**Kick-off: forced-ventilated servo motor, shaft height 132**

A builder of gantry loaders for machine tools needs a synchronous servo motor with fan cooling, a holding brake and an absolute encoder. It drives the lifting axis through a toothed belt. The loaders reverse all day in coolant mist, and a stopped loader stops a line. We plan 400 motors a year. This is a premium product: reliability comes before price.

**Duty**
- 120 N m continuously at 1,500 rpm (18.85 kW) in air of 40 °C; 420 N m peak.
- Insulation class 155.
- Belt pull of 6,000 N at the middle of the shaft end; 20,000 h of bearing life at rated speed.
- With power off, the axis holds 120 N m. Position is known at switch-on.
- Protection IP64.

**Interfaces, all fixed**
- Flange mounting IM B5: spigot 250 j6, 5 mm high; four 18 mm holes on a 300 mm circle.
- Plain shaft end 48 k6 × 110 mm with an M16 centre hole. Its shoulder stands 7 mm ahead of the mounting face, to suit the existing pulleys.
- Converter: 600 V link, 24 V brake output, 5 V encoder port with RS-485. The fan has its own 400 V three-phase supply.
- Existing cable plugs: M58 for power and brake, M23 for signals, M27 for the fan.

**Room and handling**
- At most 630 mm behind the mounting face, 340 mm wide and 420 mm high, connectors included.
- At most 110 kg, lifted by hoist with the shaft level.
- The fan is changed with the motor on the machine and its sealed body closed.

**Shop**

We have machining, sheet-metal, welding, winding and electronics departments, and regular suppliers of mouldings, forgings, castings, profiles, pressings, gears and coatings. Our lathes and cylindrical grinders take 300 mm between centres.

## Design

**Belt pull, peak torque and heat**

1. **Load cases.** The bearing centres lie 361 mm apart, and the belt pulls 92.5 mm ahead of the front one. That puts 6,000 × (361 + 92.5) / 361 = 7,540 N on the front bearing and 1,540 N on the rear. At 34 A and 130 °C the copper loses 3 × 34² × 0.17 × 1.43 = 840 W. With iron and friction I estimate 1.1 kW to carry away.

**Everything on one line, with the brake in front**

2. **Order along the shaft.** From the flange come seal, locating bearing, brake, rotor and stator, floating bearing, encoder and fan. This takes 570 mm of the 630 allowed. A fan on top would shorten the motor, but it would take the connectors' place and feed the four sides unevenly.

3. **Brake beside the locating bearing.** Its air gap is only 0.3 mm. At the rear, a 60 K rise would move an aluminium body against a steel shaft by 11×10⁻⁶ × 361 × 60 = 0.24 mm, most of that gap. The bought brake is rated at 140 N m against the 120 N m asked; its torque when hot is open. Four hooked shims set the gap.

**420 N m without a gearbox**

4. **Active parts.** The rotor drives the shaft directly. The stator has 48 slots, a 160 mm bore and a 120 mm stack; the rotor has eight poles. Rated torque asks for 120 / (2π × 0.08² × 0.12) = 25 kPa of shear in the gap. A 100 mm stack would need 1.2 times the current and over a quarter more copper loss. At 1,500 rpm the winding generates 360 V of the 424 V that a 600 V link can give; the drop in its inductance comes on top and must still be reckoned, at rated and peak current.

5. **Magnets.** Three rings of eight N42UH arcs are staggered by 2.5° against cogging. A 0.5 mm glass band holds them and leaves 1 mm of air.

**Getting 1.1 kW out through the housing**

6. **Finned profile.** A smooth housing offers about 0.17 m² along the fins' 162 mm. Seventy-two fins, on average 16 mm high, add 72 × 2 × 16 × 162 = 0.37 m². They are extruded in 6063-T6, 3 mm thick at a pitch of 9.5 mm. Cast fins would need draft and more thickness. The tips stop 3 mm short of the shroud, to limit the air that slips past over them.

7. **Holding the stator when warm.** The 0.1 mm shrink is gone after 0.1 / (11×10⁻⁶ × 235) = 39 K. Retaining compound therefore fills the seat, and a spring pin locks the stack. Peak torque puts only 3,600 / (π × 235 × 120) = 0.04 MPa on the compound. Should it let go, the pin may see 420 / 0.119 = 3,500 N; its strength for that is still to be worked out.

**Steel bearings in an aluminium body**

8. **Front bearing.** A 6213 sits in a steel cup, which the shield's aluminium pilot centres; the pilot tightens as it warms. The brake's screws pass the bearing on a 140 mm circle, so a 6313, 140 mm outside, does not fit. This costs bearing life, as the check shows.

9. **Rear bearing.** A 6308 floats in a steel sleeve against a wave spring. The hub loses its 0.05 mm grip on the sleeve after about 45 K, so four M5 screws hold the sleeve's flange.

**A 527 mm shaft on a 300 mm lathe**

10. **Two shafts.** One piece would have to be bought out. Instead, a 295 mm drive shaft is shrunk into a 298 mm rotor shaft and cross-pinned. With 0.06 mm of interference the pressure is about 69 MPa, and friction of 0.12 over 62 mm carries about 2,000 N m against 420. The 48 mm shoulder and the stub's root are about equally loaded. At the root, 1,540 × 280 N mm gives 35 MPa of bending and peak torque 17 MPa of shear. With a notch factor of 2.5 that makes 2.5 × √(35² + 3 × 17²) = 114 MPa; C45 bears about 200 MPa reversing. The front circlip's groove, at 21 and 9 MPa with a factor of 4, reaches 105 MPa.

**Mist, leads and a fan that comes out**

11. **Sealed body.** Four aluminium pieces meet on spigots with O-rings, with eight M10 bolts at each end of the housing. Each front bolt shares 420 / 0.137 / 8 = 380 N of torque reaction, which friction in the joint carries: at 0.1 it needs 3.8 kN of preload, and an M10 gives over 20 kN.

12. **Leads.** Three 10 mm² phase leads rise through the rear shield to the power connector. The brake leads run in a groove outside the stator. The encoder counts 4,096 turns on gears of its own; a single-turn one would know its place within one turn only, and the loader would need a reference run at every switch-on. A board under the encoder cap reads encoder and winding sensor and answers over RS-485. A loop in its lead lets the cap be held aside.

13. **Fan.** A bought 200 mm axial fan blows forward. It needs 0.15 N m at 2,700 rpm, or 42 W, from a 60 W motor. Its plate slides into a welded housing and is held by four M8 screws. A service loop lets it be drawn before it is unplugged.

14. **Lifting.** One eye sits on the spacer ring and one on the fan housing, on opposite sides of the shaft. The rear eye's 270 N runs through S355 sheet and 6.35 mm bracket plates to the rear shield. It pulls across the eye's shank, which a plain eye bolt isn't meant for, so this eye swivels and is rated for 300 kg that way. The manual prescribes a lifting beam that keeps both slings upright, as these loads assume.

**Making, at 400 a year**

- Shields, spacer ring and encoder cap: A356, sand cast, milled and deburred. The outside walls of shields and cap lean 1°, the inner rooms 2°. Die-casting tools would be spread over too few pieces.
- Housing: sawn from the profile, bored and tapped from both ends.
- Shafts, sleeve and cup: C45, turned, with ground seats.
- Laminations: 192,000 a year, enough for progressive dies.
- Shroud and fan housing: laser-cut, deburred and bent sheet, powder coated.
- Bought: bearings, seal, brake, encoder, fan, magnets, connectors, insulation, eyes and fasteners.

**Assembly**

1. Bond the stator stack, fit liners, papers, coils and wedges, and impregnate.
2. Heat the housing to 150 °C and set in the stator.
3. Shrink core and balance rings onto the rotor shaft, add the drive shaft and pin, then magnets and band. Fit the brake hub and balance to G 2.5.
4. Add cup, front bearing and brake to the rotor, shim the gap, and fit the rear bearing.
5. Pass the brake leads through the groove. Bolt on the rear shield and fit the spacer ring.
6. Guide in the rotor on a fixture, plug in the brake, and close with the front shield, its bolts, the cup's screws and the seal.
7. Fit encoder, board, cap and power connector, then shroud, fan housing, fan and eyes.

**Check against the brief**

- **120 N m at 1,500 rpm, 40 °C, class 155:** to be tested. I estimate a winding rise of 92 K against 105 K, good to about 15 K. The plug window, connector slot and seam let out an estimated two fifths of the air before it reaches the fins. These gaps must be narrowed before release, as the margin is smaller than the error.
- **420 N m peak:** shaft and joint carry it; the torque is to be tested, above all near full speed.
- **6,000 N belt pull:** met for shaft strength.
- **20,000 h bearing life:** missed. With a 58.5 kN rating, basic life is (58.5 / 7.54)³ × 10⁶ / 90,000 = 5,200 h. Basic life reaches 20,000 h at about 3,800 N of belt pull. Clean grease may extend life at full pull; that is to be tested. A roller bearing NUP 213 of the same size must replace the 6213: 7.54 × 1,800^0.3 = 71 kN is needed, and it has about 120. It is open, has end play and uses up its grease sooner than a ball bearing, so a grease guard, regreasing and the brake's gap must be worked out.
- **Hold 120 N m:** met cold, 140 N m; not shown hot, as heat weakens the brake's magnets. The supplier must state its torque at working heat; under 120 N m, a stronger brake is needed.
- **Position at switch-on:** met over 4,096 turns of the shaft, once the loader has been referenced when the motor is fitted. The cap leaves 465 − 415 = 50 mm for the encoder, and the order limits its length to 48 mm.
- **IP64:** to be tested for the body; missed for the bought fan, which is IP54. A fan with a motor sealed to IP64 must be found; its air flow has to be checked.
- **Flange, shaft end, supplies and plugs:** met in nominal size: spigot 250 × 5, four 18 mm holes on 300, shaft end 48 × 110, shoulder 7 mm ahead. The limits of j6 and k6 must still be set in the model.
- **Room:** met; 570 of 630 mm behind the face, 308 of 340 wide, 378 of 420 high.
- **110 kg:** met on estimate: about 98 kg with the brake. Lifting is to be tested: the eyes' stated loads add up to 960 N, which leaves no reserve over that weight. Both lifting points, with sheet and welds, must be reckoned for four times their loads, 2,760 and 1,080 N, and proof-loaded.
- **Fan change:** met, with the fan drawn as a unit on its plate; four screws and one coupling, body closed.
- **Price:** not costed.

The model that follows still has the 6213, the IP54 fan, the leaking air gaps, a brake unproven when hot and lifting points that are neither reckoned nor proof-loaded. All five hold up its release, and until then no motor may hang from its eyes.

design.py (build123d, millimetres) builds the pieces and their assembly, and ends with product, the parts list, where each made piece names the folder of its shop programs. Its other words: bodies: what moves as one, the first standing still; joins: how the copies of a body hold; joints: a tree, each at 0 in the pose drawn; holds_by: the pair that keeps a setting, or hand, or load; flexible: thin and springy; cables: drawn only; order: each copy with the way it comes from, and how far; show: about six seconds of the product at work; stands: false if it is held, hung or bolted down; mounted: what a wall, door or bench holds; in_place: wound, tied or threaded where it sits; carries: the load of its use; yearly: how many are made in a year; spec: the ratings, loads, sizes and flows of such a product; drives: what moves each axis; tolerances: datums, sizes and fits that matter, by piece. Part 1 of 3:

FILE: design.py
"""Forced-ventilated permanent-magnet servo motor, shaft height 132, with holding brake and absolute encoder.

A station is a distance behind the flange face. Pieces on the motor's axis have z along it, x across and y up.
"""
import math

from build123d import *


# ---- Shop standards
PITCH = {3: 0.5, 4: 0.7, 5: 0.8, 6: 1, 8: 1.25, 10: 1.5, 12: 1.75, 16: 2}
TAP_DRILL = {3: 2.5, 4: 3.3, 5: 4.2, 6: 5, 8: 6.8, 10: 8.5, 12: 10.2, 16: 14}
CLEARANCE = {3: 3.4, 4: 4.5, 5: 5.5, 6: 6.6, 8: 9, 10: 11, 12: 13}
BLIND_THREAD = {3: 8, 5: 12}
DRILL_POINT = 140
DRAFT, POCKET_DRAFT = 1, 2
CAST_FILLET = 4
LEAD_IN = 1

# ---- Body: four crowned sides with relieved corners
AXIS_HEIGHT = 156
BODY_HALF, CROWN_R = 137, 700
LEDGE, LEDGE_ROOT_R, EDGE_R = 89, 12, 3
RECESS_FACE, RECESS_HALF, RECESS_R = 133.5, 47, 10
FRONT_L, RING_L = 92, 25
HOUSING_L, REAR_L = 217, 94
RING_AT = FRONT_L
HOUSING_AT = RING_AT + RING_L
REAR_AT = HOUSING_AT + HOUSING_L
BACK_AT = REAR_AT + REAR_L
ROOM_D = 232
SOCKET_D, SOCKET_DEPTH, JOINT_L, JOINT_PLAY = 246, 12.5, 12, 0.14  # spigots between the body's pieces
JOINT_RING, JOINT_CORD, JOINT_GROOVE_D, JOINT_GROOVE_W, JOINT_GROOVE_AT = 240, 3, 241.2, 4, 4
TIE_R, TIE_ANGLE, TIE_SINK_D, TIE_SINK, TIE_THREAD = 137, 25, 18, 15, 22
DOWEL_D, DOWEL_L, DOWEL_DEPTH, DOWEL_AT = 6, 16, 9, (76, -116)
FINS, FIN_PITCH, FIN_T, FIN_ROOT_R = 18, 9.5, 3, 1.5  # cooling fins on each side of the housing
FIN_AT, FIN_CLEAR, FIN_CHAMFER = 172, 3, 5  # they begin inside the shroud's mouth and stand clear of its sheet
NOSE_SKIM = 0.4  # ahead of the fins the housing is milled just under the profile's skin, so that no stubs stay

# ---- Flange FF300: spigot 250 j6, four holes for M16
SPIGOT_D, SPIGOT_H = 250, 5
MOUNT_CIRCLE, MOUNT_HOLE, MOUNT_SPOT_D, MOUNT_SPOT = 300, 18, 33, 2
FLANGE_T, FLANGE_CORNER_R = 18, 29
SCOOP_R, SCOOP_END = 22, 108
FACE_GROOVE_D, FACE_GROOVE_FLOOR, FACE_BOSS_D, FACE_BOSS_H = 222, 4, 190, 4
SEAL_RIM_D, SEAL_RIM_H = 116, 1
FRONT_ROOM_D, FRONT_FLOOR, FRONT_PAD_D, FRONT_RIB_W, FRONT_RIB_TOP = 242, 12, 164, 9, 33

# ---- Locating bearing 6213 with its seal and retainer, floating bearing 6308
SEAL_D, SEAL_W = 100, 10
FRONT_BEARING, FRONT_BEARING_AT = (65, 120, 23), 19
REAR_BEARING, REAR_BEARING_AT = (40, 90, 23), 380
FRONT_BEARING_END = FRONT_BEARING_AT + FRONT_BEARING[2]
# The retainer is a steel cup that seats the 6213. It is centred over a pilot of the shield, which tightens in it when warm
RETAINER_D, RETAINER_BORE, RETAINER_PILOT, RETAINER_FLOOR = 160, 108, 5, 6
RETAINER_AT, RETAINER_L = FRONT_BEARING_AT - RETAINER_PILOT, RETAINER_PILOT + FRONT_BEARING[2] + RETAINER_FLOOR
BEARING_NIP = 0.03  # the pilot clamps the outer ring; the cup's mouth is faced to the measured bearing
RETAINER_SCREW_R, RETAINER_SCREW_AT = 70, 7
RETAINER_THREAD, RETAINER_DOWEL_ANGLE = 21, 22.5
RETAINER_DOWEL_HOLE = 6.2  # in the shield: the pilot centres the retainer, and the dowel only clocks it
SEALING_RING = (10.2, 15.9, 1)  # DIN 7603 A 10 x 16 under each retainer screw
SLEEVE_D, SLEEVE_L, SLEEVE_AT = 100, 32, 376
SLEEVE_SHRINK, SLEEVE_PLAY = 0.05, 0.03  # the shrink closes the bore by half its play
SLEEVE_FLANGE_D, SLEEVE_FLANGE_T, SLEEVE_SCREW_R, SLEEVE_BOSS_D = 125, 6, 57, 16  # the screws hold the sleeve when the warm hub lets go
WAVE_SPRING = (80, 89, 0.8)  # bore, outside, strip

# ---- Holding brake, 140 N m
SHIM_T, SHIM_W, SHIM_IN_R, SHIM_OUT_R, SHIM_HOOK, SHIM_EYE_D = 0.46, 40, 55, 95, 7, 4  # four hooked shims, picked by gauge, set the brake's gap
BRAKE_AT = RETAINER_AT + RETAINER_L + SHIM_T
BRAKE_D, BRAKE_BORE, BRAKE_L, BRAKE_PILOT, BRAKE_GAP, BRAKE_SINK_D, BRAKE_SCREW_SINK = 170, 96, 42, 5, 0.3, 11, 6.5
BRAKE_HUB_D, BRAKE_HUB_L, BRAKE_HUB_AT, BRAKE_SEAT_D, BRAKE_SHRINK = 92, 48, 58, 72, 0.04
BRAKE_PLUG_R, BRAKE_PLUG_AT, BRAKE_PLUG_D, BRAKE_PLUG_L, BRAKE_PLUG_NOSE = 102, 74, 11, 14, 8  # in a socket on the brake's rim
LEAD_NOTCH_D, LEAD_NOTCH_R, LEAD_NOTCH_L = 22, 118.5, 25  # lets the brake leads through the spigots at both ends of the housing

# ---- Shaft: end 48 k6 x 110 (DIN 748) with an M16 centre hole (DIN 332)
SHAFT_END_D, SHAFT_END_L, SHAFT_SHOULDER = 48, 110, -7
SHAFT_TIP = SHAFT_SHOULDER - SHAFT_END_L
CENTRE_THREAD, CENTRE_MOUTH_D = 36, 22
COLLAR_D, COLLAR_W = 80, 6
COLLAR_AT = BRAKE_HUB_AT + BRAKE_HUB_L
ROTOR_SHAFT_AT, ROTOR_SHAFT_L = COLLAR_AT + COLLAR_W, 298  # the shaft is longer than the lathe, so two pieces are shrunk together and pinned
STUB_D, STUB_L, STUB_ROOT_R = 50, 66, 2
SHAFT_PIN, SHAFT_PIN_AT = (10, 70, 2), 144  # ISO 8752: diameter, length, wall
CORE_SEAT_D, NECK_D, HOLLOW_D, HOLLOW_L = 75, 50, 45, 160
BEARING_FIT, SLIP_FIT, PRESS_FIT = 0.01, 0.03, 0.06
SEAT_K5 = {65: (0.002, 0.015), 40: (0.002, 0.013)}  # ISO 286, for both bearing seats
KEY_W, KEY_H, KEY_SINK, BRAKE_KEY_L, ROTOR_KEY_L = 20, 12, 7.5, 45, 90  # DIN 6885 A
CIRCLIPS = {65: (62, 2.5, 2.65, 7.8), 72: (69, 2.5, 2.65, 8.2), 40: (37.5, 1.75, 1.85, 6)}  # DIN 471: groove, ring, groove's width, lug
SHAFT_BACK = ROTOR_SHAFT_AT + ROTOR_SHAFT_L

# ---- Stator: 48 slots, 8 poles, three chains of eight coils in three planes
STACK_AT, STACK_L, LAMINATION_T = 164, 120, 0.5
LAMINATIONS = round(STACK_L / LAMINATION_T)
STATOR_SEAT_D, STATOR_BORE = 235, 160
STATOR_D = STATOR_SEAT_D + 0.1
SLOTS, POLES, COIL_SPAN = 48, 8, 5
SLOT_ANGLE = 360 / SLOTS
TOOTH_W, SLOT_MOUTH, SLOT_LIP_R, SLOT_TOP_R, SLOT_FLOOR_R, SLOT_CORNER_R = 5.4, 2.6, 81, 82.5, 104, 1.5
LINER_T, WEDGE_T, PAPER_T = 0.3, 0.8, 0.5
HEAD_START, HEAD_T, HEAD_IN_R, HEAD_OUT_R = 4, 14, 104.5, 113.5  # winding heads
HEAD_STEP = HEAD_T + PAPER_T
LINER_CUFF = HEAD_START + HEAD_STEP  # liners and wedges cover the legs right up to their own heads
GROOVE_W, GROOVE_R = 8, 121.5  # in the top of the housing, for the brake leads
STATOR_PIN, STATOR_PIN_R, STATOR_PIN_THROAT = (6, 100, 0.75), 119, 4  # ISO 13337, in a channel in the bottom of the housing
STATOR_LEAD_D, STATOR_LEAD_IN = 237, 0.8

# ---- Rotor: three staggered rings of arc magnets under a glass band
CORE_D, CORE_WINDOW_R, CORE_WINDOW_W, CORE_WINDOW_ARC = 145, 53.5, 13, 24
MAGNET_RINGS, MAGNET_T, MAGNET_EDGE, MAGNET_ARC, MAGNET_CROWN_ARC = 3, 6, 3, 40, 22
MAGNET_L = STACK_L / MAGNET_RINGS
STAGGER = SLOT_ANGLE / MAGNET_RINGS
BAND_T = 0.5
BALANCE_D, BALANCE_W, BALANCE_HOLE_R, BALANCE_HOLES = 120, 8, 51, 12
BALANCE_SCREW, BALANCE_SCREW_ANGLES = (8, 12), (60, 120)  # these two make up for the brake's keyway; each rotor gets its own set

# ---- Rear shield
REAR_FLANGE_T, REAR_TUBE_D, REAR_WALL_T, REAR_HUB_D, REAR_OPENING_D = 14, 249, 10, 116, 44
LEDGE_RIB, BRACKET_RIB, POWER_PAD_W, POWER_PAD = (129, 17), (132, 20), 84, 135  # reach and width of the ribs
REAR_RIB_W, REAR_RIB_AT, CAP_BOSS_D, CAP_BOSS_AT, BRACKET_THREAD = 8, 60, 14, 74, 20
EARTH_R, EARTH_ANGLE, EARTH_BOSS_D, EARTH_AT, EARTH_THREAD = 88, 45, 20, 54, 14
SENSOR_HOLE_D, SENSOR_HOLE_R, SENSOR_HOLE_ANGLE = 8, 65, 110

# ---- Encoder under its cap
CAP_PILOT_D, CAP_PILOT_L, CAP_RECESS, CAP_ROOM_D, CAP_WALL, CAP_L = 150, 2.5, 3, 140, 5, 42
CAP_FLANGE_D, CAP_FLANGE_T, CAP_SCREW_R, CAP_EAR_D, CAP_SPOT_D = 170, 8, 91, 16, 10
CAP_PIN_D, CAP_PIN_HOLE, CAP_PIN_DEPTH, CAP_PIN_AT = 4, 4.1, 5, (0, -88)
CAP_RING, CAP_CORD, CAP_GROOVE_W, CAP_GROOVE_DEPTH, CAP_PAD, CAP_PAD_W = 155, 2.5, 3.4, 1.9, 85, 42
ENCODER_AT, ENCODER_WELL_D = 415, 80
ENCODER_D, ENCODER_L, ENCODER_HUB_D, ENCODER_FOOT_T, ENCODER_SCREW_R = 56, 44, 14, 1, 32
TAPER_D, TAPER_L, TAPER, CENTRAL_SCREW_AT = 9.25, 14, 1 / 10, SHAFT_BACK + 25  # the usual taper shaft 1:10 of motor encoders
BOARD_T, BOARD_IN_R, BOARD_OUT_R, BOARD_TOP, BOARD_SCREW_R, BOARD_SCREW_ANGLES, STANDOFF_L = 1.6, 33, 65, -10, 52, (215, 270, 325), 8
SIGNAL_SOCKET_AT, ENCODER_SOCKET_AT, SENSOR_SOCKET_AT, SOCKET_H = (-23, -51), (-41, -16), (-54, -16), 8

# ---- Shroud and fan housing, of 16 and 13 gauge sheet
SHEET_T, HEAVY_T = 1.52, 2.28
SHROUD_AT, SHROUD_END, FAN_HOUSING_AT, FAN_HOUSING_END = 134, 429, 432, 570
CHANNEL_HALF, SIDE_FACE = 101, 154
SPACER_D, SPACER_L, SPACER_SEAT_D, SPACER_SINK = 14, 9, 14.5, 2
PANEL_SEAT = LEDGE - SPACER_SINK + SPACER_L
PANEL_HALF = PANEL_SEAT + SHEET_T
PANEL_LIP, SHROUD_LIP = 105, 151
LEDGE_SCREW_Y, LEDGE_SCREW_STATIONS, LEDGE_THREAD = 121, (190, 290, 390), 16
POWER_SLOT_W, POWER_SLOT_AT, POWER_SLOT_END = 60, 343, 450
FAN_MID, FAN_HALF, FAN_PANEL_LIP, FAN_COVER_LIP, FAN_SCREW_AT = -5.5, 92, 103, 148, 514
BRACKET_HALF, BRACKET_LIP, BRACKET_SCREW_Y, BRACKET_SCREW_PITCH, PANEL_NOTCH_AT = 72, 106, 118, 60, 422
BRACKET_WINDOW, BRACKET_WINDOW_Y, BRACKET_WINDOW_PITCH = (16, 36), 137, 44  # air windows
BRACKET_PLATE_T = 6.35
WINDOW_END, WINDOW_TOP = 477, 131
FAN_PLATE_AT, FAN_TAB_AT, FAN_TAB_IN, FAN_PLATE_PLAY = 558, 500, 104, 0.6
FAN_TIP_L, FAN_TIP_ANGLE = 12, 15  # the tabs' tips are bent in and tapered as a lead-in
FAN_D, FAN_RING_D, FAN_RING_L, FAN_RING_GAP, FAN_HUB_D, FAN_BLADES = 200, 206, 68, 0.4, 74, 5
GRILLE_R, GRILLE_SLOT, GRILLE_WEB, GRILLE_RINGS, GRILLE_SPOKES, GRILLE_SPOKE_W = 102, 8, 2, 7, 12, 3
FAN_AT = FAN_PLATE_AT + HEAVY_T
GUARD_SCREW_R, FAN_SCREW_R, FAN_LEAD_AT = 118, 29, 549
FAN_LEAD_ANGLE, FAN_TIE_RADII, FAN_LEAD_D, EARTH_LEAD_D = 45, (50, 74), 5, 2.5  # the lead is tied along an arm of the guard
FAN_COUPLING_D, FAN_COUPLING_L, FAN_COUPLING_AT, FAN_COUPLING_PITCH = 15, 54, (32, 135), 24
RING_GROMMET_HOLE, COVER_HOLE_D, FAN_LEAD_OFF, EARTH_LEAD_OFF = 10, 12, 2, -3.25
WELD_NUT_HOLE = {5: 7, 8: 10.5}  # DIN 929

# ---- Fittings on the outside
POWER_AT, POWER_BASE, POWER_SCREW_PITCH, POWER_WAY_D = 373, 75, 63, 40
POWER_NECK, POWER_AXIS, POWER_D, POWER_REACH = 24, 57, 58, 97
PEDESTAL_AT, PEDESTAL_W, PEDESTAL_H, PEDESTAL_R, PEDESTAL_WAY_D = 500, 40, 15, 4, 18
PLUG_BASE, PLUG_SCREW_PITCH, PLUG_NECK, PLUG_AXIS, PLUG_D, PLUG_REACH = 38, 32, 10, 32, 28, 52
SIGNAL_AT, SIGNAL_BASE, SIGNAL_SCREW_PITCH, SIGNAL_WAY_D, SIGNAL_AXIS, SIGNAL_D, SIGNAL_REACH = 450, 36, 30, 16, 24, 23, 55
FRONT_EYE_Y, FRONT_EYE_SEAT, EYE_SHANK, EYE_THREAD = 73, 135, 20.5, 23.5
REAR_EYE_AT, REAR_EYE_Z = 522, 130
EYE_BLOCK, EYE_PLACE, FAN_EARTH_PLACE = (56, 63.5, 12.7), (0, 11), (-20, 21)  # the block spans the cover's wall from bend to bend
RATING_PLATE, RATING_PLATE_T, RATING_PLATE_AT = (100, 63, 1.5), 0.46, (211, 31)  # length, height, corner
LABEL_SIDE, LABEL_AT = 44, (256, -29)


def polar(radius, angle):
    return radius * math.cos(math.radians(angle)), radius * math.sin(math.radians(angle))


def rise(height, angle=DRAFT):
    """How far a drafted wall leans over that height."""
    return height * math.tan(math.radians(angle))


def square(pitch):
    return [(x * pitch / 2, y * pitch / 2) for x, y in ((1, 1), (-1, 1), (-1, -1), (1, -1))]


TIE_PLACES = [polar(TIE_R, 90 * k + way * TIE_ANGLE) for k in range(4) for way in (-1, 1)]
MOUNT_PLACES = [polar(MOUNT_CIRCLE / 2, 45 + 90 * k) for k in range(4)]
RETAINER_PLACES = [polar(RETAINER_SCREW_R, 90 * k) for k in range(4)]
BRAKE_PLACES = [polar(RETAINER_SCREW_R, 45 + 90 * k) for k in range(4)]
BALANCE_PLACES = [polar(BALANCE_HOLE_R, 360 * k / BALANCE_HOLES) for k in range(BALANCE_HOLES)]
CAP_PLACES = [polar(CAP_SCREW_R, 45 + 90 * k) for k in range(4)]
BOARD_PLACES = [polar(BOARD_SCREW_R, angle) for angle in BOARD_SCREW_ANGLES]
ENCODER_PLACES = [(ENCODER_SCREW_R, 0), (-ENCODER_SCREW_R, 0)]
SLEEVE_PLACES = [polar(SLEEVE_SCREW_R, 45 + 90 * k) for k in range(4)]
BRACKET_PLACES = [(side * BRACKET_SCREW_Y, FAN_MID + way * BRACKET_SCREW_PITCH / 2) for side in (-1, 1) for way in (1, -1)]
GUARD_PLACES = [polar(GUARD_SCREW_R, 45 + 90 * k) for k in range(4)]
FAN_PLACES = [polar(FAN_SCREW_R, 90 * k) for k in range(4)]
FAN_COUPLING_PLACES = [(FAN_COUPLING_AT[0], FAN_COUPLING_AT[1] + way * FAN_COUPLING_PITCH / 2) for way in (1, -1)]
RETAINER_DOWEL_PLACE = polar(RETAINER_SCREW_R, RETAINER_DOWEL_ANGLE)
LEAD_NOTCH_PLACE = (0, LEAD_NOTCH_R - LEAD_NOTCH_D / 2)
EARTH_PLACE = polar(EARTH_R, EARTH_ANGLE)
SENSOR_PLACE = polar(SENSOR_HOLE_R, SENSOR_HOLE_ANGLE)
CORNERS = [(side, way) for way in (1, -1) for side in (-1, 1)]


# ---- Sketches and features that several pieces share

def outline(points, plane=Plane.XZ):
    """A closed outline. A third number rounds that corner, or chamfers it if it is negative."""
    with BuildSketch(plane) as sketch:
        Polygon(*[point[:2] for point in points], align=None)
        for point in points:
            if len(point) > 2:
                corner = sketch.vertices().sort_by_distance((point[0], point[1], 0))[0]
                fillet(corner, point[2]) if point[2] > 0 else chamfer(corner, -point[2])
    return sketch.sketch


def ring_profile(bore, outside, start, end, edge=0.3):
    return [(bore / 2, start, -edge), (outside / 2, start, -edge), (outside / 2, end, -edge), (bore / 2, end, -edge)]


def folded(points, thickness, plane=Plane.XY):
    """The section of a sheet along its middle line, bent with an inner radius of one thickness."""
    with BuildSketch(plane) as sketch:
        with BuildLine():
            FilletPolyline(*points, radius=1.5 * thickness)
            offset(amount=thickness / 2, side=Side.BOTH, kind=Kind.INTERSECTION)
        make_face()
        for end, inner in ((points[0], points[1]), (points[-1], points[-2])):
            heading = math.degrees(math.atan2(end[1] - inner[1], end[0] - inner[0]))
            with Locations(Location(end, heading)):
                Rectangle(thickness, 2 * thickness, align=(Align.MIN, Align.CENTER), mode=Mode.SUBTRACT)
    return sketch.sketch


def drafted(section, height):
    """A section drawn along z, its walls leaning in by the draft."""
    with BuildPart() as prism:
        extrude(section, abs(height), dir=(0, 0, height))
        walls = prism.faces().filter_by(lambda face: abs(face.normal_at().Z) < 0.5)
        draft(walls, Plane((0, 0, section.center().Z), z_dir=(0, 0, height)), DRAFT)
    return prism.part


def root_fillet(radius, z):
    """The cast fillet where a drafted round wall stands on a flange."""
    reach = EDGE_R + 0.2
    return outline([(radius - 2, z - 1), (radius + reach, z - 1), (radius + reach, z), (radius, z, EDGE_R), (radius - rise(reach), z + reach), (radius - 2, z + reach)])


def drill_tip(d):
    return d / 2 / math.tan(math.radians(DRILL_POINT / 2))


def drilled_depth(size, thread):
    return thread + 3 * PITCH[size]


def blind_hole(d, depth):
    """A drilled hole from z = 0 downward."""
    with BuildPart() as hole:
        revolve(outline([(0, 0), (0, -depth - drill_tip(d)), (d / 2, -depth), (d / 2, 0)]), Axis.Z)
    return hole.part


def tapped_hole(size, thread):
    """A blind metric thread from z = 0 downward, with the rest of its core hole."""
    with BuildPart() as hole:
        add(blind_hole(TAP_DRILL[size], drilled_depth(size, thread)))
        Cylinder(size / 2, thread, align=(Align.CENTER, Align.CENTER, Align.MAX))
    return hole.part


def dowel_hole(d, depth):
    """A reamed blind hole from z = 0 downward."""
    with BuildPart() as hole:
        add(blind_hole(d - 0.2, depth + 1))
        Cylinder(d / 2, depth, align=(Align.CENTER, Align.CENTER, Align.MAX))
    return hole.part


def facing(places, z, way=1):
    """Places on the plane z, with their own z along the axis (way 1) or against it (way -1)."""
    return [Location((x, y, z), (0 if way > 0 else 180, 0, 0)) for x, y in places]


def radial(x, y, z, way=1):
    """A place whose own z points up (way 1) or down (way -1) across the motor's axis."""
    return Location((x, y, z), (-90 * way, 0, 0))


def crown_section(grow=0):
    with BuildSketch() as sketch:
        Rectangle(3 * BODY_HALF, 3 * BODY_HALF)
        for k in range(4):
            with Locations(polar(CROWN_R - BODY_HALF, 90 * k)):
                Circle(CROWN_R + grow, mode=Mode.INTERSECT)
    return sketch.sketch


def flange_section(grow=0):
    with BuildSketch() as sketch:
        add(crown_section(grow))
        fillet([v for v in sketch.vertices() if min(abs(v.X), abs(v.Y)) > LEDGE], FLANGE_CORNER_R + grow)
    return sketch.sketch


def body_section(grow=0, scooped=False, eye_pad=False):
    """The cross-shaped section of the body; grow moves all its walls outward."""
    with BuildSketch() as sketch:
        add(crown_section(grow))
        if eye_pad:
            with Locations((0, FRONT_EYE_SEAT + grow)):
                Rectangle(LEDGE + grow, LEDGE, align=(Align.MIN, Align.MAX))
        with Locations(*square(2 * (LEDGE + grow) + BODY_HALF)):
            RectangleRounded(BODY_HALF, BODY_HALF, LEDGE_ROOT_R - grow, mode=Mode.SUBTRACT)
        fillet([v for v in sketch.vertices() if math.hypot(v.X, v.Y) > MOUNT_CIRCLE / 2], EDGE_R + grow)
        with PolarLocations(RECESS_FACE + 2 * RECESS_R, 2):
            RectangleRounded(4 * RECESS_R - 2 * grow, 2 * (RECESS_HALF + RECESS_R - grow), RECESS_R - grow, mode=Mode.SUBTRACT)
        if scooped:
            with Locations(*MOUNT_PLACES):
                Circle(SCOOP_R - grow, mode=Mode.SUBTRACT)
    return sketch.sketch


def joint_spigot(shoulder, way):
    """The outside of a spigot with its O-ring groove, from its shoulder to its end."""
    r, root = (SOCKET_D - JOINT_PLAY) / 2, JOINT_GROOVE_D / 2
    near, far = shoulder + way * JOINT_GROOVE_AT, shoulder + way * (JOINT_GROOVE_AT + JOINT_GROOVE_W)
    return [(r, shoulder), (r, near), (root, near), (root, far), (r, far), (r, shoulder + way * JOINT_L, -LEAD_IN)]


def joint_socket(face, way):
    """The room that takes such a spigot, with a lead-in for the O-ring."""
    r = SOCKET_D / 2
    return [(0, face), (r + LEAD_IN, face), (r, face + way * LEAD_IN), (r, face + way * SOCKET_DEPTH), (0, face + way * SOCKET_DEPTH)]


# ---- Body

PILOT_D, PILOT_TOP, SEAL_RIM_AT = FRONT_BEARING[1] - SLIP_FIT, FRONT_BEARING_AT + BEARING_NIP, -FACE_BOSS_H - SEAL_RIM_H
SEAL_SEAT_END = RETAINER_AT - 4
RETAINER_SINK = FACE_BOSS_H + RETAINER_SCREW_AT + SEALING_RING[2]
FRONT_GROW = rise(FRONT_L - FLANGE_T)


def front_room(pad_top=RETAINER_AT, mouth=FRONT_L):
    wall = lambda z: FRONT_ROOM_D / 2 - rise(FRONT_L - z, POCKET_DRAFT)
    pad = lambda z: FRONT_PAD_D / 2 + RETAINER_AT - z
    return outline([(0, pad_top), (pad(pad_top), pad_top), (pad(FRONT_FLOOR), FRONT_FLOOR, CAST_FILLET), (wall(FRONT_FLOOR), FRONT_FLOOR, CAST_FILLET), (wall(mouth), mouth), (0, mouth)])


def face_groove(mouth=-SPIGOT_H):
    lean = lambda z: rise(z + SPIGOT_H, 10)
    out, inner = FACE_GROOVE_D / 2, FACE_BOSS_D / 2
    return outline([(inner + lean(mouth), mouth), (out - lean(mouth), mouth), (out - lean(FACE_GROOVE_FLOOR), FACE_GROOVE_FLOOR, CAST_FILLET), (inner + lean(FACE_GROOVE_FLOOR), FACE_GROOVE_FLOOR, CAST_FILLET)])


def front_ribs():
    with BuildPart() as ribs:
        with BuildSketch(Plane.XY.offset(FRONT_FLOOR - 1)):
            with PolarLocations((FRONT_PAD_D + FRONT_ROOM_D) / 4 + 1, 8, 22.5):
                Rectangle((FRONT_ROOM_D - FRONT_PAD_D) / 2 - 1, FRONT_RIB_W)
        extrude(amount=FRONT_RIB_TOP - FRONT_FLOOR + 1, taper=POCKET_DRAFT)
    return ribs.part


def make_front_shield():
    seal, relief = SEAL_D / 2, RETAINER_BORE / 2
    with BuildPart() as shield:
        add(drafted(Pos(0, 0, FLANGE_T) * flange_section(FRONT_GROW), -FLANGE_T))
        add(drafted(Pos(0, 0, FLANGE_T) * body_section(FRONT_GROW, scooped=True), FRONT_L - FLANGE_T))
        revolve(outline([(0, -FACE_BOSS_H), (FACE_GROOVE_D / 2 - 8, -FACE_BOSS_H), (FACE_GROOVE_D / 2 - 8, -SPIGOT_H), (SPIGOT_D / 2, -SPIGOT_H, -LEAD_IN), (SPIGOT_D / 2, 0), (0, 0)]), Axis.Z)
        revolve(face_groove(), Axis.Z, mode=Mode.SUBTRACT)
        revolve(front_room(), Axis.Z, mode=Mode.SUBTRACT)
        add(front_ribs())
        revolve(outline(joint_socket(FRONT_L, -1)), Axis.Z, mode=Mode.SUBTRACT)
        # The rim round the shaft seal, the pilot of the retainer, and the seal's seat
        revolve(outline([(0, SEAL_RIM_AT), (SEAL_RIM_D / 2, SEAL_RIM_AT), (SEAL_RIM_D / 2, 0), (PILOT_D / 2, 0), (PILOT_D / 2, PILOT_TOP, -0.5), (0, PILOT_TOP)]), Axis.Z)
        revolve(outline([(0, SEAL_RIM_AT), (seal + 1.5, SEAL_RIM_AT), (seal, SEAL_RIM_AT + 1.5), (seal, SEAL_SEAT_END), (relief, SEAL_SEAT_END), (relief, PILOT_TOP), (0, PILOT_TOP)]), Axis.Z, mode=Mode.SUBTRACT)
        with Locations(*facing(MOUNT_PLACES, FLANGE_T)):
            CounterBoreHole(MOUNT_HOLE / 2, MOUNT_SPOT_D / 2, MOUNT_SPOT)
        with Locations(*facing(TIE_PLACES, 0, -1)):
            CounterBoreHole(CLEARANCE[10] / 2, TIE_SINK_D / 2, TIE_SINK)
        with Locations(*facing(RETAINER_PLACES, -FACE_BOSS_H, -1)):
            CounterBoreHole(CLEARANCE[10] / 2, TIE_SINK_D / 2, RETAINER_SINK)
        with Locations(*facing([DOWEL_AT], FRONT_L)):
            add(dowel_hole(DOWEL_D, DOWEL_DEPTH), mode=Mode.SUBTRACT)
        with Locations(*facing([RETAINER_DOWEL_PLACE], RETAINER_AT)):
            add(dowel_hole(RETAINER_DOWEL_HOLE, DOWEL_DEPTH), mode=Mode.SUBTRACT)
    return shield.part


def ring_room(over=0):
    """The cast bore of the spacer ring, drafted both ways from its middle."""
    reach = RING_L / 2 + JOINT_L + over
    wide = ROOM_D / 2 + rise(over, POCKET_DRAFT)
    return outline([(0, RING_L / 2 - reach), (wide, RING_L / 2 - reach), (wide - rise(reach, POCKET_DRAFT), RING_L / 2), (wide, RING_L / 2 + reach), (0, RING_L / 2 + reach)])


def make_spacer_ring():
    with BuildPart() as ring:
        extrude(body_section(eye_pad=True), RING_L)
        with Locations(*MOUNT_PLACES):
            Cylinder(SCOOP_R, SCOOP_END - RING_AT, align=(Align.CENTER, Align.CENTER, Align.MIN), mode=Mode.SUBTRACT)
        revolve(outline([(0, -JOINT_L), *joint_spigot(0, -1)[::-1], *joint_spigot(RING_L, 1), (0, RING_L + JOINT_L)]), Axis.Z)
        revolve(ring_room(), Axis.Z, mode=Mode.SUBTRACT)
        with Locations(*facing([LEAD_NOTCH_PLACE], RING_L + JOINT_L)):
            Hole(LEAD_NOTCH_D / 2, LEAD_NOTCH_L)
        with Locations(*TIE_PLACES):
            Hole(CLEARANCE[10] / 2)
        with Locations(DOWEL_AT):
            Hole(DOWEL_D / 2)
        with Locations(radial(FRONT_EYE_Y, FRONT_EYE_SEAT, RING_L / 2)):
            add(tapped_hole(12, EYE_THREAD), mode=Mode.SUBTRACT)
    return ring.part


NOSE_L = FIN_AT - HOUSING_AT
FIN_SIDE, FIN_TOP = SIDE_FACE - SHEET_T - FIN_CLEAR, AXIS_HEIGHT - SHEET_T - FIN_CLEAR


def finned_quarter():
    """A quarter of the body's section, with its share of the fins in the side and top air channels."""
    skin = body_section().wire()
    corners = skin.vertices()
    with BuildSketch() as sketch:
        add(Face(skin))
        with GridLocations(0, FIN_PITCH, 1, FINS):
            SlotOverall(2 * FIN_SIDE, FIN_T)
        with GridLocations(FIN_PITCH, 0, FINS, 1):
            SlotOverall(2 * FIN_TOP, FIN_T, rotation=90)
        Rectangle(SIDE_FACE, AXIS_HEIGHT, align=Align.MIN, mode=Mode.INTERSECT)
        new = [v for v in sketch.vertices() if min(v.X, v.Y, *(math.dist(v, corner) for corner in corners)) > 0.01]
        fillet([v for v in new if skin.distance_to(v) < 0.01], FIN_ROOT_R)
    return sketch.sketch


def housing_section():
    """The extruded profile."""
    with BuildSketch() as sketch:
        add(finned_quarter())
        mirror(about=Plane.YZ)
        mirror(about=Plane.XZ)
        Circle(ROOM_D / 2, mode=Mode.SUBTRACT)
        RectangleRounded(GROOVE_W, GROOVE_R, 1, align=(Align.CENTER, Align.MIN), mode=Mode.SUBTRACT)
        Rectangle(STATOR_PIN_THROAT, STATOR_PIN_R, align=(Align.CENTER, Align.MAX), mode=Mode.SUBTRACT)
        with Locations((0, -STATOR_PIN_R)):
            Circle(STATOR_PIN[0] / 2, mode=Mode.SUBTRACT)
    return sketch.sketch


STACK_START = STACK_AT - HOUSING_AT
HOUSING_LEDGE_HOLES = [station - HOUSING_AT for station in LEDGE_SCREW_STATIONS if station < REAR_AT]


def make_housing():
    with BuildPart() as housing:
        extrude(housing_section(), HOUSING_L)
        # The nose that stands out of the shroud is smooth, and both ends of the fins are chamfered
        with BuildSketch():
            Rectangle(2 * SIDE_FACE, 2 * AXIS_HEIGHT)
            add(body_section(-NOSE_SKIM), mode=Mode.SUBTRACT)
        extrude(amount=NOSE_L, mode=Mode.SUBTRACT)
        for reach, plane in ((FIN_SIDE, Plane.XZ), (FIN_TOP, Plane.YZ)):
            with BuildSketch(plane):
                with Locations(*[(side * reach, end) for side in (1, -1) for end in (NOSE_L, HOUSING_L)]):
                    RegularPolygon(FIN_CHAMFER, 4)
            extrude(amount=LEDGE, both=True, mode=Mode.SUBTRACT)
        revolve(outline([(0, 0), (STATOR_LEAD_D / 2, 0), (STATOR_LEAD_D / 2, STACK_START - 2), (STATOR_SEAT_D / 2, STACK_START - 2, -STATOR_LEAD_IN), (STATOR_SEAT_D / 2, STACK_START + STACK_L), (0, STACK_START + STACK_L)]), Axis.Z, mode=Mode.SUBTRACT)
        for face, way in ((0, 1), (HOUSING_L, -1)):
            revolve(outline(joint_socket(face, way)), Axis.Z, mode=Mode.SUBTRACT)
            with Locations(*facing(TIE_PLACES, face, -way)):
                add(tapped_hole(10, TIE_THREAD), mode=Mode.SUBTRACT)
            with Locations(*facing([DOWEL_AT], face, -way)):
                add(dowel_hole(DOWEL_D, DOWEL_DEPTH), mode=Mode.SUBTRACT)
        with Locations(*[radial(side * LEDGE_SCREW_Y, way * LEDGE, z, way) for side, way in CORNERS for z in HOUSING_LEDGE_HOLES]):
            Cylinder(SPACER_SEAT_D / 2, 2 * SPACER_SINK, mode=Mode.SUBTRACT)
            add(tapped_hole(8, SPACER_SINK + LEDGE_THREAD), mode=Mode.SUBTRACT)
    return housing.part


REAR_HUB_AT = SLEEVE_AT - REAR_AT
REAR_FLOOR = REAR_L - REAR_WALL_T
POWER_HOLE_AT, WELL_FLOOR = POWER_AT - REAR_AT, ENCODER_AT - REAR_AT
REAR_LEDGE_HOLE = LEDGE_SCREW_STATIONS[-1] - REAR_AT


def rear_section(pad=BODY_HALF + 2):
    """The tube behind the rear shield's flange, with ribs for shroud and fan housing and the connector's pad."""
    with BuildSketch(Plane.XY.offset(REAR_FLANGE_T)) as sketch:
        Circle(REAR_TUBE_D / 2)
        for way in (1, -1):
            with Locations((0, way * (LEDGE - 0.5 - LEDGE_RIB[1] / 2))):
                RectangleRounded(2 * LEDGE_RIB[0], LEDGE_RIB[1], CAST_FILLET)
            with Locations((0, FAN_MID + way * BRACKET_SCREW_PITCH / 2)):
                RectangleRounded(2 * BRACKET_RIB[0], BRACKET_RIB[1], EDGE_R)
        RectangleRounded(POWER_PAD_W, pad, EDGE_R, align=(Align.CENTER, Align.MIN))
        roots = [v for v in sketch.vertices() if abs(math.hypot(v.X, v.Y) - REAR_TUBE_D / 2) < 0.01]
        fillet(roots, EDGE_R)
    return sketch.sketch


def rear_room(hub_end=REAR_HUB_AT, mouth=-JOINT_L):
    wall = lambda z: ROOM_D / 2 - rise(z + JOINT_L, POCKET_DRAFT)
    hub = lambda z: REAR_HUB_D / 2 + rise(z - REAR_HUB_AT, POCKET_DRAFT)
    return outline([(0, mouth), (wall(mouth), mouth), (wall(REAR_FLOOR), REAR_FLOOR, CAST_FILLET), (hub(REAR_FLOOR), REAR_FLOOR, CAST_FILLET), (hub(hub_end), hub_end), (0, hub_end)])


def rear_ribs(boss_end=EARTH_AT, hub_end=REAR_HUB_AT):
    with BuildPart() as ribs:
        with BuildSketch(Plane.XY.offset(REAR_FLOOR + 1)):
            with PolarLocations((REAR_HUB_D + ROOM_D) / 4 - 1, 4, 45):
                Rectangle((ROOM_D - REAR_HUB_D) / 2 + 6, REAR_RIB_W + 1)
        extrude(amount=REAR_RIB_AT - REAR_FLOOR - 1, taper=POCKET_DRAFT)
        with BuildSketch(Plane.XY.offset(REAR_FLOOR + 1)):
            with Locations(EARTH_PLACE):
                Circle(EARTH_BOSS_D / 2)
        extrude(amount=boss_end - REAR_FLOOR - 1, taper=POCKET_DRAFT)
        with BuildSketch(Plane.XY.offset(REAR_FLOOR + 1)):
            with Locations(*SLEEVE_PLACES):
                Circle(SLEEVE_BOSS_D / 2)
        extrude(amount=hub_end - REAR_FLOOR - 1, taper=POCKET_DRAFT)
        with BuildSketch(Plane.XY.offset(REAR_FLOOR + 1)):  # these keep the holes of the cap's screws blind
            with Locations(*CAP_PLACES[1:]):
                Circle(CAP_BOSS_D / 2)
        extrude(amount=CAP_BOSS_AT - REAR_FLOOR - 1, taper=POCKET_DRAFT)
    return ribs.part

def make_rear_shield():
    seat, opening, well, recess = SLEEVE_D / 2, REAR_OPENING_D / 2, ENCODER_WELL_D / 2, CAP_PILOT_D / 2
    with BuildPart() as shield:
        add(drafted(body_section(), REAR_FLANGE_T))
        add(drafted(rear_section(), REAR_L - REAR_FLANGE_T))
        revolve(root_fillet(REAR_TUBE_D / 2, REAR_FLANGE_T), Axis.Z)
        revolve(outline([(0, -JOINT_L), *joint_spigot(0, -1)[::-1], (0, 0)]), Axis.Z)
        revolve(rear_room(), Axis.Z, mode=Mode.SUBTRACT)
        add(rear_ribs())
        split(bisect_by=Plane.XZ.offset(-POWER_PAD), keep=Keep.TOP)
        # Seat of the bearing sleeve, the encoder's well, and the recess that centres the encoder cap
        revolve(outline([(0, REAR_HUB_AT), (seat + LEAD_IN, REAR_HUB_AT), (seat, REAR_HUB_AT + LEAD_IN), (seat, REAR_HUB_AT + SLEEVE_L), (opening, REAR_HUB_AT + SLEEVE_L), (opening, WELL_FLOOR),
                         (well, WELL_FLOOR), (well, REAR_L - CAP_RECESS), (recess, REAR_L - CAP_RECESS), (recess, REAR_L - 0.5), (recess + 0.5, REAR_L), (0, REAR_L)]), Axis.Z, mode=Mode.SUBTRACT)
        with Locations(*facing(TIE_PLACES, REAR_FLANGE_T)):
            CounterBoreHole(CLEARANCE[10] / 2, TIE_SINK_D / 2, MOUNT_SPOT)
        with Locations(DOWEL_AT):
            Hole(DOWEL_D / 2)
        with Locations(SENSOR_PLACE):
            Hole(SENSOR_HOLE_D / 2)
        with Locations(*facing([EARTH_PLACE], EARTH_AT, -1)):
            add(tapped_hole(6, EARTH_THREAD), mode=Mode.SUBTRACT)
        with Locations(*facing(BRACKET_PLACES, REAR_L)):
            add(tapped_hole(8, BRACKET_THREAD), mode=Mode.SUBTRACT)
        with Locations(*facing(CAP_PLACES, REAR_L), *facing(SLEEVE_PLACES, REAR_HUB_AT, -1)):
            add(tapped_hole(5, BLIND_THREAD[5]), mode=Mode.SUBTRACT)
        with Locations(*facing(ENCODER_PLACES, WELL_FLOOR), *facing(BOARD_PLACES, REAR_L - CAP_RECESS)):
            add(tapped_hole(3, BLIND_THREAD[3]), mode=Mode.SUBTRACT)
        with Locations(*facing([LEAD_NOTCH_PLACE], -JOINT_L, -1)):
            Hole(LEAD_NOTCH_D / 2, LEAD_NOTCH_L)
        with Locations(*facing([CAP_PIN_AT], REAR_L)):
            add(dowel_hole(CAP_PIN_D, CAP_PIN_DEPTH), mode=Mode.SUBTRACT)
        with Locations(radial(0, POWER_PAD, POWER_HOLE_AT)):
            Hole(POWER_WAY_D / 2, 30)
            with Locations(*square(POWER_SCREW_PITCH)):
                add(tapped_hole(5, BLIND_THREAD[5]), mode=Mode.SUBTRACT)
        with Locations(*[radial(side * LEDGE_SCREW_Y, way * LEDGE, REAR_LEDGE_HOLE, way) for side, way in CORNERS]):
            Cylinder(SPACER_SEAT_D / 2, 2 * SPACER_SINK, mode=Mode.SUBTRACT)
            Hole(8 / 2, LEDGE_RIB[1] + 2)
    return shield.part


SLEEVE_IN_R, SLEEVE_OUT_R = (REAR_BEARING[1] + SLEEVE_PLAY) / 2, (SLEEVE_D + SLEEVE_SHRINK) / 2
SLEEVE_PROFILE = [(SLEEVE_IN_R, -SLEEVE_FLANGE_T, -LEAD_IN), (SLEEVE_FLANGE_D / 2, -SLEEVE_FLANGE_T, -0.5), (SLEEVE_FLANGE_D / 2, 0, -0.5), (SLEEVE_OUT_R, 0, 0.8),
                  (SLEEVE_OUT_R, SLEEVE_L - 0.1, -LEAD_IN), (SLEEVE_IN_R, SLEEVE_L - 0.1, -0.5)]


def make_bearing_sleeve():
    with BuildPart() as sleeve:
        revolve(outline(SLEEVE_PROFILE), Axis.Z)
        with Locations(*SLEEVE_PLACES):
            Hole(CLEARANCE[5] / 2)
    return sleeve.part


RETAINER_DEPTH = RETAINER_L - RETAINER_FLOOR
RETAINER_PROFILE = [(FRONT_BEARING[1] / 2, 0, -LEAD_IN), (RETAINER_D / 2, 0, -LEAD_IN), (RETAINER_D / 2, RETAINER_L, -LEAD_IN), (RETAINER_BORE / 2, RETAINER_L, -0.5),
                    (RETAINER_BORE / 2, RETAINER_DEPTH), (FRONT_BEARING[1] / 2, RETAINER_DEPTH)]


def make_bearing_retainer():
    with BuildPart() as retainer:
        revolve(outline(RETAINER_PROFILE), Axis.Z)
        with Locations(*facing(RETAINER_PLACES, 0, -1)):
            add(tapped_hole(10, RETAINER_THREAD), mode=Mode.SUBTRACT)
        with Locations(*facing(BRAKE_PLACES, 0, -1)):
            CounterBoreHole(CLEARANCE[6] / 2, BRAKE_SINK_D / 2, BRAKE_SCREW_SINK)
        with Locations(*facing([RETAINER_DOWEL_PLACE], 0, -1)):
            add(dowel_hole(DOWEL_D, DOWEL_L / 2), mode=Mode.SUBTRACT)
    return retainer.part


def brake_shim_section():
    """It slides in from outside over a slackened brake screw and hooks behind it; it is drawn out by its eye."""
    with BuildSketch() as sketch:
        with Locations((SHIM_IN_R, 0)):
            RectangleRounded(SHIM_OUT_R - SHIM_IN_R, SHIM_W, 3, align=(Align.MIN, Align.CENTER))
        with Locations((SHIM_IN_R, SHIM_HOOK)):
            SlotCenterToCenter(2 * (RETAINER_SCREW_R - SHIM_IN_R), CLEARANCE[6], mode=Mode.SUBTRACT)
        with Locations((RETAINER_SCREW_R, SHIM_HOOK / 2)):
            SlotCenterToCenter(SHIM_HOOK, CLEARANCE[6], rotation=90, mode=Mode.SUBTRACT)
        with Locations((SHIM_OUT_R - 5, 0)):
            Circle(SHIM_EYE_D / 2, mode=Mode.SUBTRACT)
    return sketch.sketch


def make_brake_shim():
    with BuildPart() as shim:
        extrude(brake_shim_section(), SHIM_T)
    return shim.part


# ---- Rotor

def circlip_groove(size, d, start):
    root, _, width, _ = CIRCLIPS[size]
    return [(d / 2, start), (root / 2, start), (root / 2, start + width), (d / 2, start + width)]


FRONT_SEAT_D, REAR_SEAT_D, HUB_SEAT_D = FRONT_BEARING[0] + BEARING_FIT, REAR_BEARING[0] + BEARING_FIT, BRAKE_SEAT_D + BRAKE_SHRINK
STUB_END = ROTOR_SHAFT_AT + STUB_L
BRAKE_KEY_AT = BRAKE_HUB_AT + BRAKE_HUB_L / 2
CENTRE_D, CENTRE_DEPTH = 8, 4 / math.tan(math.radians(30))


def drive_shaft_profile(stock=0):
    """From the tip to the stub's end; stock stands on the ground seats."""
    end, seat, hub, stub = SHAFT_END_D / 2 + stock, FRONT_SEAT_D / 2 + stock, HUB_SEAT_D / 2 + stock, (STUB_D + PRESS_FIT) / 2 + stock
    return [(0, SHAFT_TIP), (end, SHAFT_TIP, -2 - stock), (end, SHAFT_SHOULDER, 1.6), (seat, SHAFT_SHOULDER, -1.5 - stock), *circlip_groove(65, 2 * seat, FRONT_BEARING_AT - CIRCLIPS[65][2]),
            (seat, FRONT_BEARING_END, 0.8), (hub, FRONT_BEARING_END, -0.5 - stock), *circlip_groove(72, 2 * hub, BRAKE_HUB_AT - CIRCLIPS[72][2]), (hub, COLLAR_AT, 0.8), (COLLAR_D / 2, COLLAR_AT, -0.5),
            (COLLAR_D / 2, ROTOR_SHAFT_AT, -0.5), (stub, ROTOR_SHAFT_AT, STUB_ROOT_R), (stub, STUB_END, -1.5 - stock), (0, STUB_END)]


def make_drive_shaft():
    with BuildPart() as shaft:
        revolve(outline(drive_shaft_profile()), Axis.Z)
        with Locations(*facing([(0, 0)], SHAFT_TIP, -1)):
            add(tapped_hole(16, CENTRE_THREAD), mode=Mode.SUBTRACT)
            Cone(0, CENTRE_MOUTH_D / 2, CENTRE_MOUTH_D / 2 / math.tan(math.radians(30)), align=(Align.CENTER, Align.CENTER, Align.MAX), mode=Mode.SUBTRACT)
        with Locations((0, 0, STUB_END)):
            Cone(0, CENTRE_D / 2, CENTRE_DEPTH, align=(Align.CENTER, Align.CENTER, Align.MAX), mode=Mode.SUBTRACT)
        with BuildSketch(Plane.ZX.offset(BRAKE_SEAT_D / 2 - KEY_SINK)):
            with Locations((BRAKE_KEY_AT, 0)):
                SlotOverall(BRAKE_KEY_L, KEY_W)
        extrude(amount=KEY_H, mode=Mode.SUBTRACT)
        with Locations(radial(0, 0, SHAFT_PIN_AT)):
            Hole(SHAFT_PIN[0] / 2)
    return shaft.part


CORE_STOP = STACK_AT + STACK_L + BALANCE_W - ROTOR_SHAFT_AT
REAR_SEAT_AT = REAR_BEARING_AT - ROTOR_SHAFT_AT
ROTOR_KEY_AT = STACK_AT + STACK_L / 2 - ROTOR_SHAFT_AT + 2
STUB_SOCKET_L, STUB_MOUTH, TAPER_SOCKET_L, CENTRAL_THREAD = STUB_L + 2, STUB_ROOT_R + 0.5, TAPER_L + 1.5, 27


def taper_r(depth):
    return (TAPER_D - TAPER * depth) / 2


TAPER_SOCKET = [(taper_r(0), ROTOR_SHAFT_L, -0.3), (taper_r(TAPER_SOCKET_L), ROTOR_SHAFT_L - TAPER_SOCKET_L)]


def rotor_shaft_profile(stock=0):
    """From the front face to the encoder end; stock stands on the ground seats."""
    core, seat = (CORE_SEAT_D + PRESS_FIT) / 2 + stock, REAR_SEAT_D / 2 + stock
    return [(0, 0), (core, 0, -1.5 - stock), (core, CORE_STOP, 0.8), (COLLAR_D / 2 + 1, CORE_STOP, -0.5), (COLLAR_D / 2 + 1, CORE_STOP + COLLAR_W, -0.5), (NECK_D / 2, CORE_STOP + COLLAR_W, 4),
            (NECK_D / 2, REAR_SEAT_AT, -0.5), (seat, REAR_SEAT_AT, 0.8), *circlip_groove(40, 2 * seat, REAR_SEAT_AT + REAR_BEARING[2]), (seat, ROTOR_SHAFT_L, -LEAD_IN - stock), (0, ROTOR_SHAFT_L)]


def make_rotor_shaft():
    with BuildPart() as shaft:
        revolve(outline([*rotor_shaft_profile()[:-1], *TAPER_SOCKET, (0, ROTOR_SHAFT_L - TAPER_SOCKET_L)]), Axis.Z)
        revolve(outline([(0, 0), (STUB_D / 2 + STUB_MOUTH, 0), (STUB_D / 2, STUB_MOUTH), (STUB_D / 2, STUB_SOCKET_L), (HOLLOW_D / 2, STUB_SOCKET_L), (HOLLOW_D / 2, HOLLOW_L), (0, HOLLOW_L)]), Axis.Z, mode=Mode.SUBTRACT)
        with Locations((0, 0, ROTOR_SHAFT_L)):
            add(tapped_hole(5, CENTRAL_THREAD), mode=Mode.SUBTRACT)
        with Locations(radial(0, 0, SHAFT_PIN_AT - ROTOR_SHAFT_AT)):
            Hole(SHAFT_PIN[0] / 2)
        for way in (1, -1):
            with BuildSketch(Plane.ZX.offset(way * (CORE_SEAT_D / 2 - KEY_SINK))):
                with Locations((ROTOR_KEY_AT, 0)):
                    SlotOverall(ROTOR_KEY_L, KEY_W)
            extrude(amount=way * KEY_H, mode=Mode.SUBTRACT)
    return shaft.part


KEYWAY_TOP = KEY_H - KEY_SINK + 0.4


def rotor_lamination_section():
    with BuildSketch() as sketch:
        Circle(CORE_D / 2)
        Circle(CORE_SEAT_D / 2, mode=Mode.SUBTRACT)
        RectangleRounded(KEY_W + 0.04, CORE_SEAT_D + 2 * KEYWAY_TOP, 0.5, mode=Mode.SUBTRACT)  # two opposite keys keep the rotor in balance
        for k in range(POLES):
            with BuildLine(mode=Mode.PRIVATE) as arc:
                CenterArc((0, 0), CORE_WINDOW_R, 360 * k / POLES + 22.5 - CORE_WINDOW_ARC / 2, CORE_WINDOW_ARC)
            SlotArc(arc.edge(), CORE_WINDOW_W, mode=Mode.SUBTRACT)
    return sketch.sketch


def make_rotor_lamination():
    with BuildPart() as lamination:
        extrude(rotor_lamination_section(), LAMINATION_T)
    return lamination.part


BALANCE_PROFILE = ring_profile(CORE_SEAT_D, BALANCE_D, 0, BALANCE_W, LEAD_IN)


def make_balance_ring():
    with BuildPart() as ring:
        revolve(outline(BALANCE_PROFILE), Axis.Z)
        with Locations(*BALANCE_PLACES):
            Hole(BALANCE_SCREW[0] / 2)  # tapped for balancing screws
    return ring.part


def make_magnet():
    inner, crown = CORE_D / 2, CORE_D / 2 + MAGNET_T
    with BuildPart() as magnet:
        with BuildSketch():
            with BuildLine():
                CenterArc((0, 0), inner, -MAGNET_ARC / 2, MAGNET_ARC)
                top = CenterArc((0, 0), crown, -MAGNET_CROWN_ARC / 2, MAGNET_CROWN_ARC)
                for end, way in ((0, -1), (1, 1)):
                    edge = polar(inner + MAGNET_EDGE, way * MAGNET_ARC / 2)
                    TangentArc(top @ end, edge, tangent=(top % end) * way)
                    Line(edge, polar(inner, way * MAGNET_ARC / 2))
            make_face()
        extrude(amount=MAGNET_L)
    return magnet.part


def make_rotor_band():
    with BuildPart() as band:
        with BuildSketch():
            Circle(CORE_D / 2 + MAGNET_T + BAND_T)
            Circle(CORE_D / 2 + MAGNET_T, mode=Mode.SUBTRACT)
        extrude(amount=STACK_L)
    return band.part


# ---- Stator

def slot_half(radius, inset=0):
    """Half the width of a slot between parallel teeth."""
    return rise(radius, SLOT_ANGLE / 2) - (TOOTH_W / 2 + inset) / math.cos(math.radians(SLOT_ANGLE / 2))


def slot_points(start, inset=0):
    floor, corner = SLOT_FLOOR_R - inset, SLOT_CORNER_R - inset
    return [(start, -slot_half(start, inset)), (floor, -slot_half(floor, inset), corner), (floor, slot_half(floor, inset), corner), (start, slot_half(start, inset))]


SLOT_POINTS = [(STATOR_BORE / 2 - 1, -SLOT_MOUTH / 2), (SLOT_LIP_R, -SLOT_MOUTH / 2), *slot_points(SLOT_TOP_R), (SLOT_LIP_R, SLOT_MOUTH / 2), (STATOR_BORE / 2 - 1, SLOT_MOUTH / 2)]


def stator_rim():
    """The notch takes the spring pin that clocks, locks and earths the stack at any heat."""
    with BuildSketch() as sketch:
        Circle(STATOR_D / 2)
        with Locations((0, -STATOR_PIN_R)):
            Circle(STATOR_PIN[0] / 2, mode=Mode.SUBTRACT)
    return sketch.sketch


def make_stator_lamination():
    with BuildPart() as lamination:
        with BuildSketch():
            add(stator_rim())
            Circle(STATOR_BORE / 2, mode=Mode.SUBTRACT)
            with PolarLocations(0, SLOTS, SLOT_ANGLE / 2):
                add(outline(SLOT_POINTS, Plane.XY), mode=Mode.SUBTRACT)
        extrude(amount=LAMINATION_T)
    return lamination.part


def make_slot_liner():
    with BuildPart() as liner:
        with BuildSketch():
            add(outline(slot_points(SLOT_TOP_R), Plane.XY))
            add(outline(slot_points(SLOT_TOP_R - 1, LINER_T), Plane.XY), mode=Mode.SUBTRACT)
        extrude(amount=STACK_L + 2 * LINER_CUFF)
    return liner.part


def make_slot_wedge():
    near, far = SLOT_TOP_R, SLOT_TOP_R + WEDGE_T
    with BuildPart() as wedge:
        extrude(outline([(near, -slot_half(near, LINER_T)), (far, -slot_half(far, LINER_T)), (far, slot_half(far, LINER_T)), (near, slot_half(near, LINER_T))], Plane.XY), STACK_L + 2 * LINER_CUFF)
    return wedge.part


def make_phase_paper():
    """It lies under the heads of one phase and is folded up round them, against the next phase or the stack and against the housing."""
    inner, outer = SLOT_FLOOR_R + 0.1, HEAD_OUT_R + PAPER_T
    with BuildPart() as paper:
        revolve(outline([(inner, 0), (outer, 0), (outer, HEAD_STEP), (HEAD_OUT_R, HEAD_STEP), (HEAD_OUT_R, PAPER_T), (inner, PAPER_T)]), Axis.Z)
    return paper.part


HEAD_REACH = LINER_CUFF + HEAD_T
COIL_ANGLE = COIL_SPAN * SLOT_ANGLE


def make_phase_winding():
    """Eight coils in series, every second one reversed, from the middle of the stack; each head is bent outward over the yoke, clear of the other phases."""
    # The wires of a slot or head are drawn as one solid
    inner, reach = SLOT_TOP_R + WEDGE_T, STACK_L / 2 + HEAD_REACH
    with BuildPart(mode=Mode.PRIVATE) as coil:
        with BuildSketch(Plane.XY.offset(-reach)):
            with PolarLocations(0, 2, 0, 2 * COIL_ANGLE):
                add(outline(slot_points(inner, LINER_T), Plane.XY))
        extrude(amount=2 * reach)
        for start in (-reach, reach - HEAD_T):
            with BuildSketch(Plane.XY.offset(start)):
                with BuildLine():
                    CenterArc((0, 0), (HEAD_IN_R + HEAD_OUT_R) / 2, 0.4, COIL_ANGLE - 0.8)
                    offset(amount=(HEAD_OUT_R - HEAD_IN_R) / 2)
                make_face()
                with PolarLocations(HEAD_IN_R, 2, 0, 2 * COIL_ANGLE):
                    RectangleRounded(HEAD_OUT_R - HEAD_IN_R, HEAD_OUT_R - HEAD_IN_R, 2)
            extrude(amount=HEAD_T)
    with BuildPart(mode=Mode.PRIVATE) as link:
        with BuildSketch(Plane.XY.offset(reach - HEAD_T / 2 - 1.25)):
            with Locations(Location((0, 0), COIL_ANGLE + SLOT_ANGLE / 2) * Location(((HEAD_IN_R + HEAD_OUT_R) / 2, 0))):
                Rectangle(2.5, 12)
        extrude(amount=2.5)
    with BuildPart() as winding:
        with PolarLocations(0, POLES):
            add(coil.part)
        with PolarLocations(0, POLES - 1, 0, 360 - 360 / POLES):
            add(link.part)
    return winding.part


def make_temperature_sensor():
    with BuildPart() as sensor:
        Box(5, 16, 2.5, align=(Align.CENTER, Align.CENTER, Align.MIN))
        fillet(sensor.edges().filter_by(Axis.Z), 1.5)
    return sensor.part


def make_star_point():
    with BuildPart() as sleeve:
        Box(7, 20, 9, align=(Align.CENTER, Align.CENTER, Align.MIN))
        fillet(sleeve.edges().filter_by(Axis.Y), 2)
    return sleeve.part


LUG_T, LUG_REACH, LUG_BARRELS, LOCK_WASHER_T = 1.2, 20, (7, 4), 0.7


def make_lock_washer():
    """DIN 6797 A M6."""
    with BuildPart() as washer:
        with BuildSketch():
            Circle(11 / 2)
            Circle(6.4 / 2, mode=Mode.SUBTRACT)
            with PolarLocations(11 / 2, 8):
                Rectangle(2.4, 1.6, mode=Mode.SUBTRACT)
        extrude(amount=LOCK_WASHER_T)
    return washer.part


def make_earth_lug(barrel):
    with BuildPart() as lug:
        with BuildSketch():
            with Locations((6, 0)):
                SlotOverall(23, 11)
            Circle(6.5 / 2, mode=Mode.SUBTRACT)
        extrude(amount=LUG_T)
        with Locations((LUG_REACH - 5, 0, barrel / 2 + 0.5)):
            Cylinder(barrel / 2, 10, rotation=(0, 90, 0))
    return lug.part


# ---- Encoder

CAP_ROOM_END = CAP_L - CAP_WALL
CAP_DOME_ROOT = CAP_ROOM_D / 2 + CAP_WALL - rise(CAP_FLANGE_T)
CAP_GROOVE_R = (CAP_RING + CAP_CORD) / 2
SIGNAL_HOLE_AT = SIGNAL_AT - BACK_AT


def cap_flange_section(grow=0):
    with BuildSketch() as sketch:
        Circle(CAP_FLANGE_D / 2 + grow)
        with Locations(*CAP_PLACES, CAP_PIN_AT):
            Circle(CAP_EAR_D / 2 + grow)
        fillet([v for v in sketch.vertices() if abs(math.hypot(v.X, v.Y) - CAP_FLANGE_D / 2 - grow) < 0.01 and abs(v.Y) > 1], CAST_FILLET)
    return sketch.sketch


def cap_dome_section(pad=CAP_PAD + 3):
    with BuildSketch() as sketch:
        Circle(CAP_ROOM_D / 2 + CAP_WALL)
        RectangleRounded(CAP_PAD_W, pad, EDGE_R, align=(Align.CENTER, Align.MIN))
        fillet([v for v in sketch.vertices() if abs(math.hypot(v.X, v.Y) - CAP_ROOM_D / 2 - CAP_WALL) < 0.01 and v.Y > 1], CAST_FILLET)
    return sketch.sketch


def cap_room(mouth=-CAP_PILOT_L):
    wall = lambda z: CAP_ROOM_D / 2 - rise(z + CAP_PILOT_L, POCKET_DRAFT)
    return outline([(0, mouth), (wall(mouth), mouth), (wall(CAP_ROOM_END), CAP_ROOM_END, CAST_FILLET), (0, CAP_ROOM_END)])
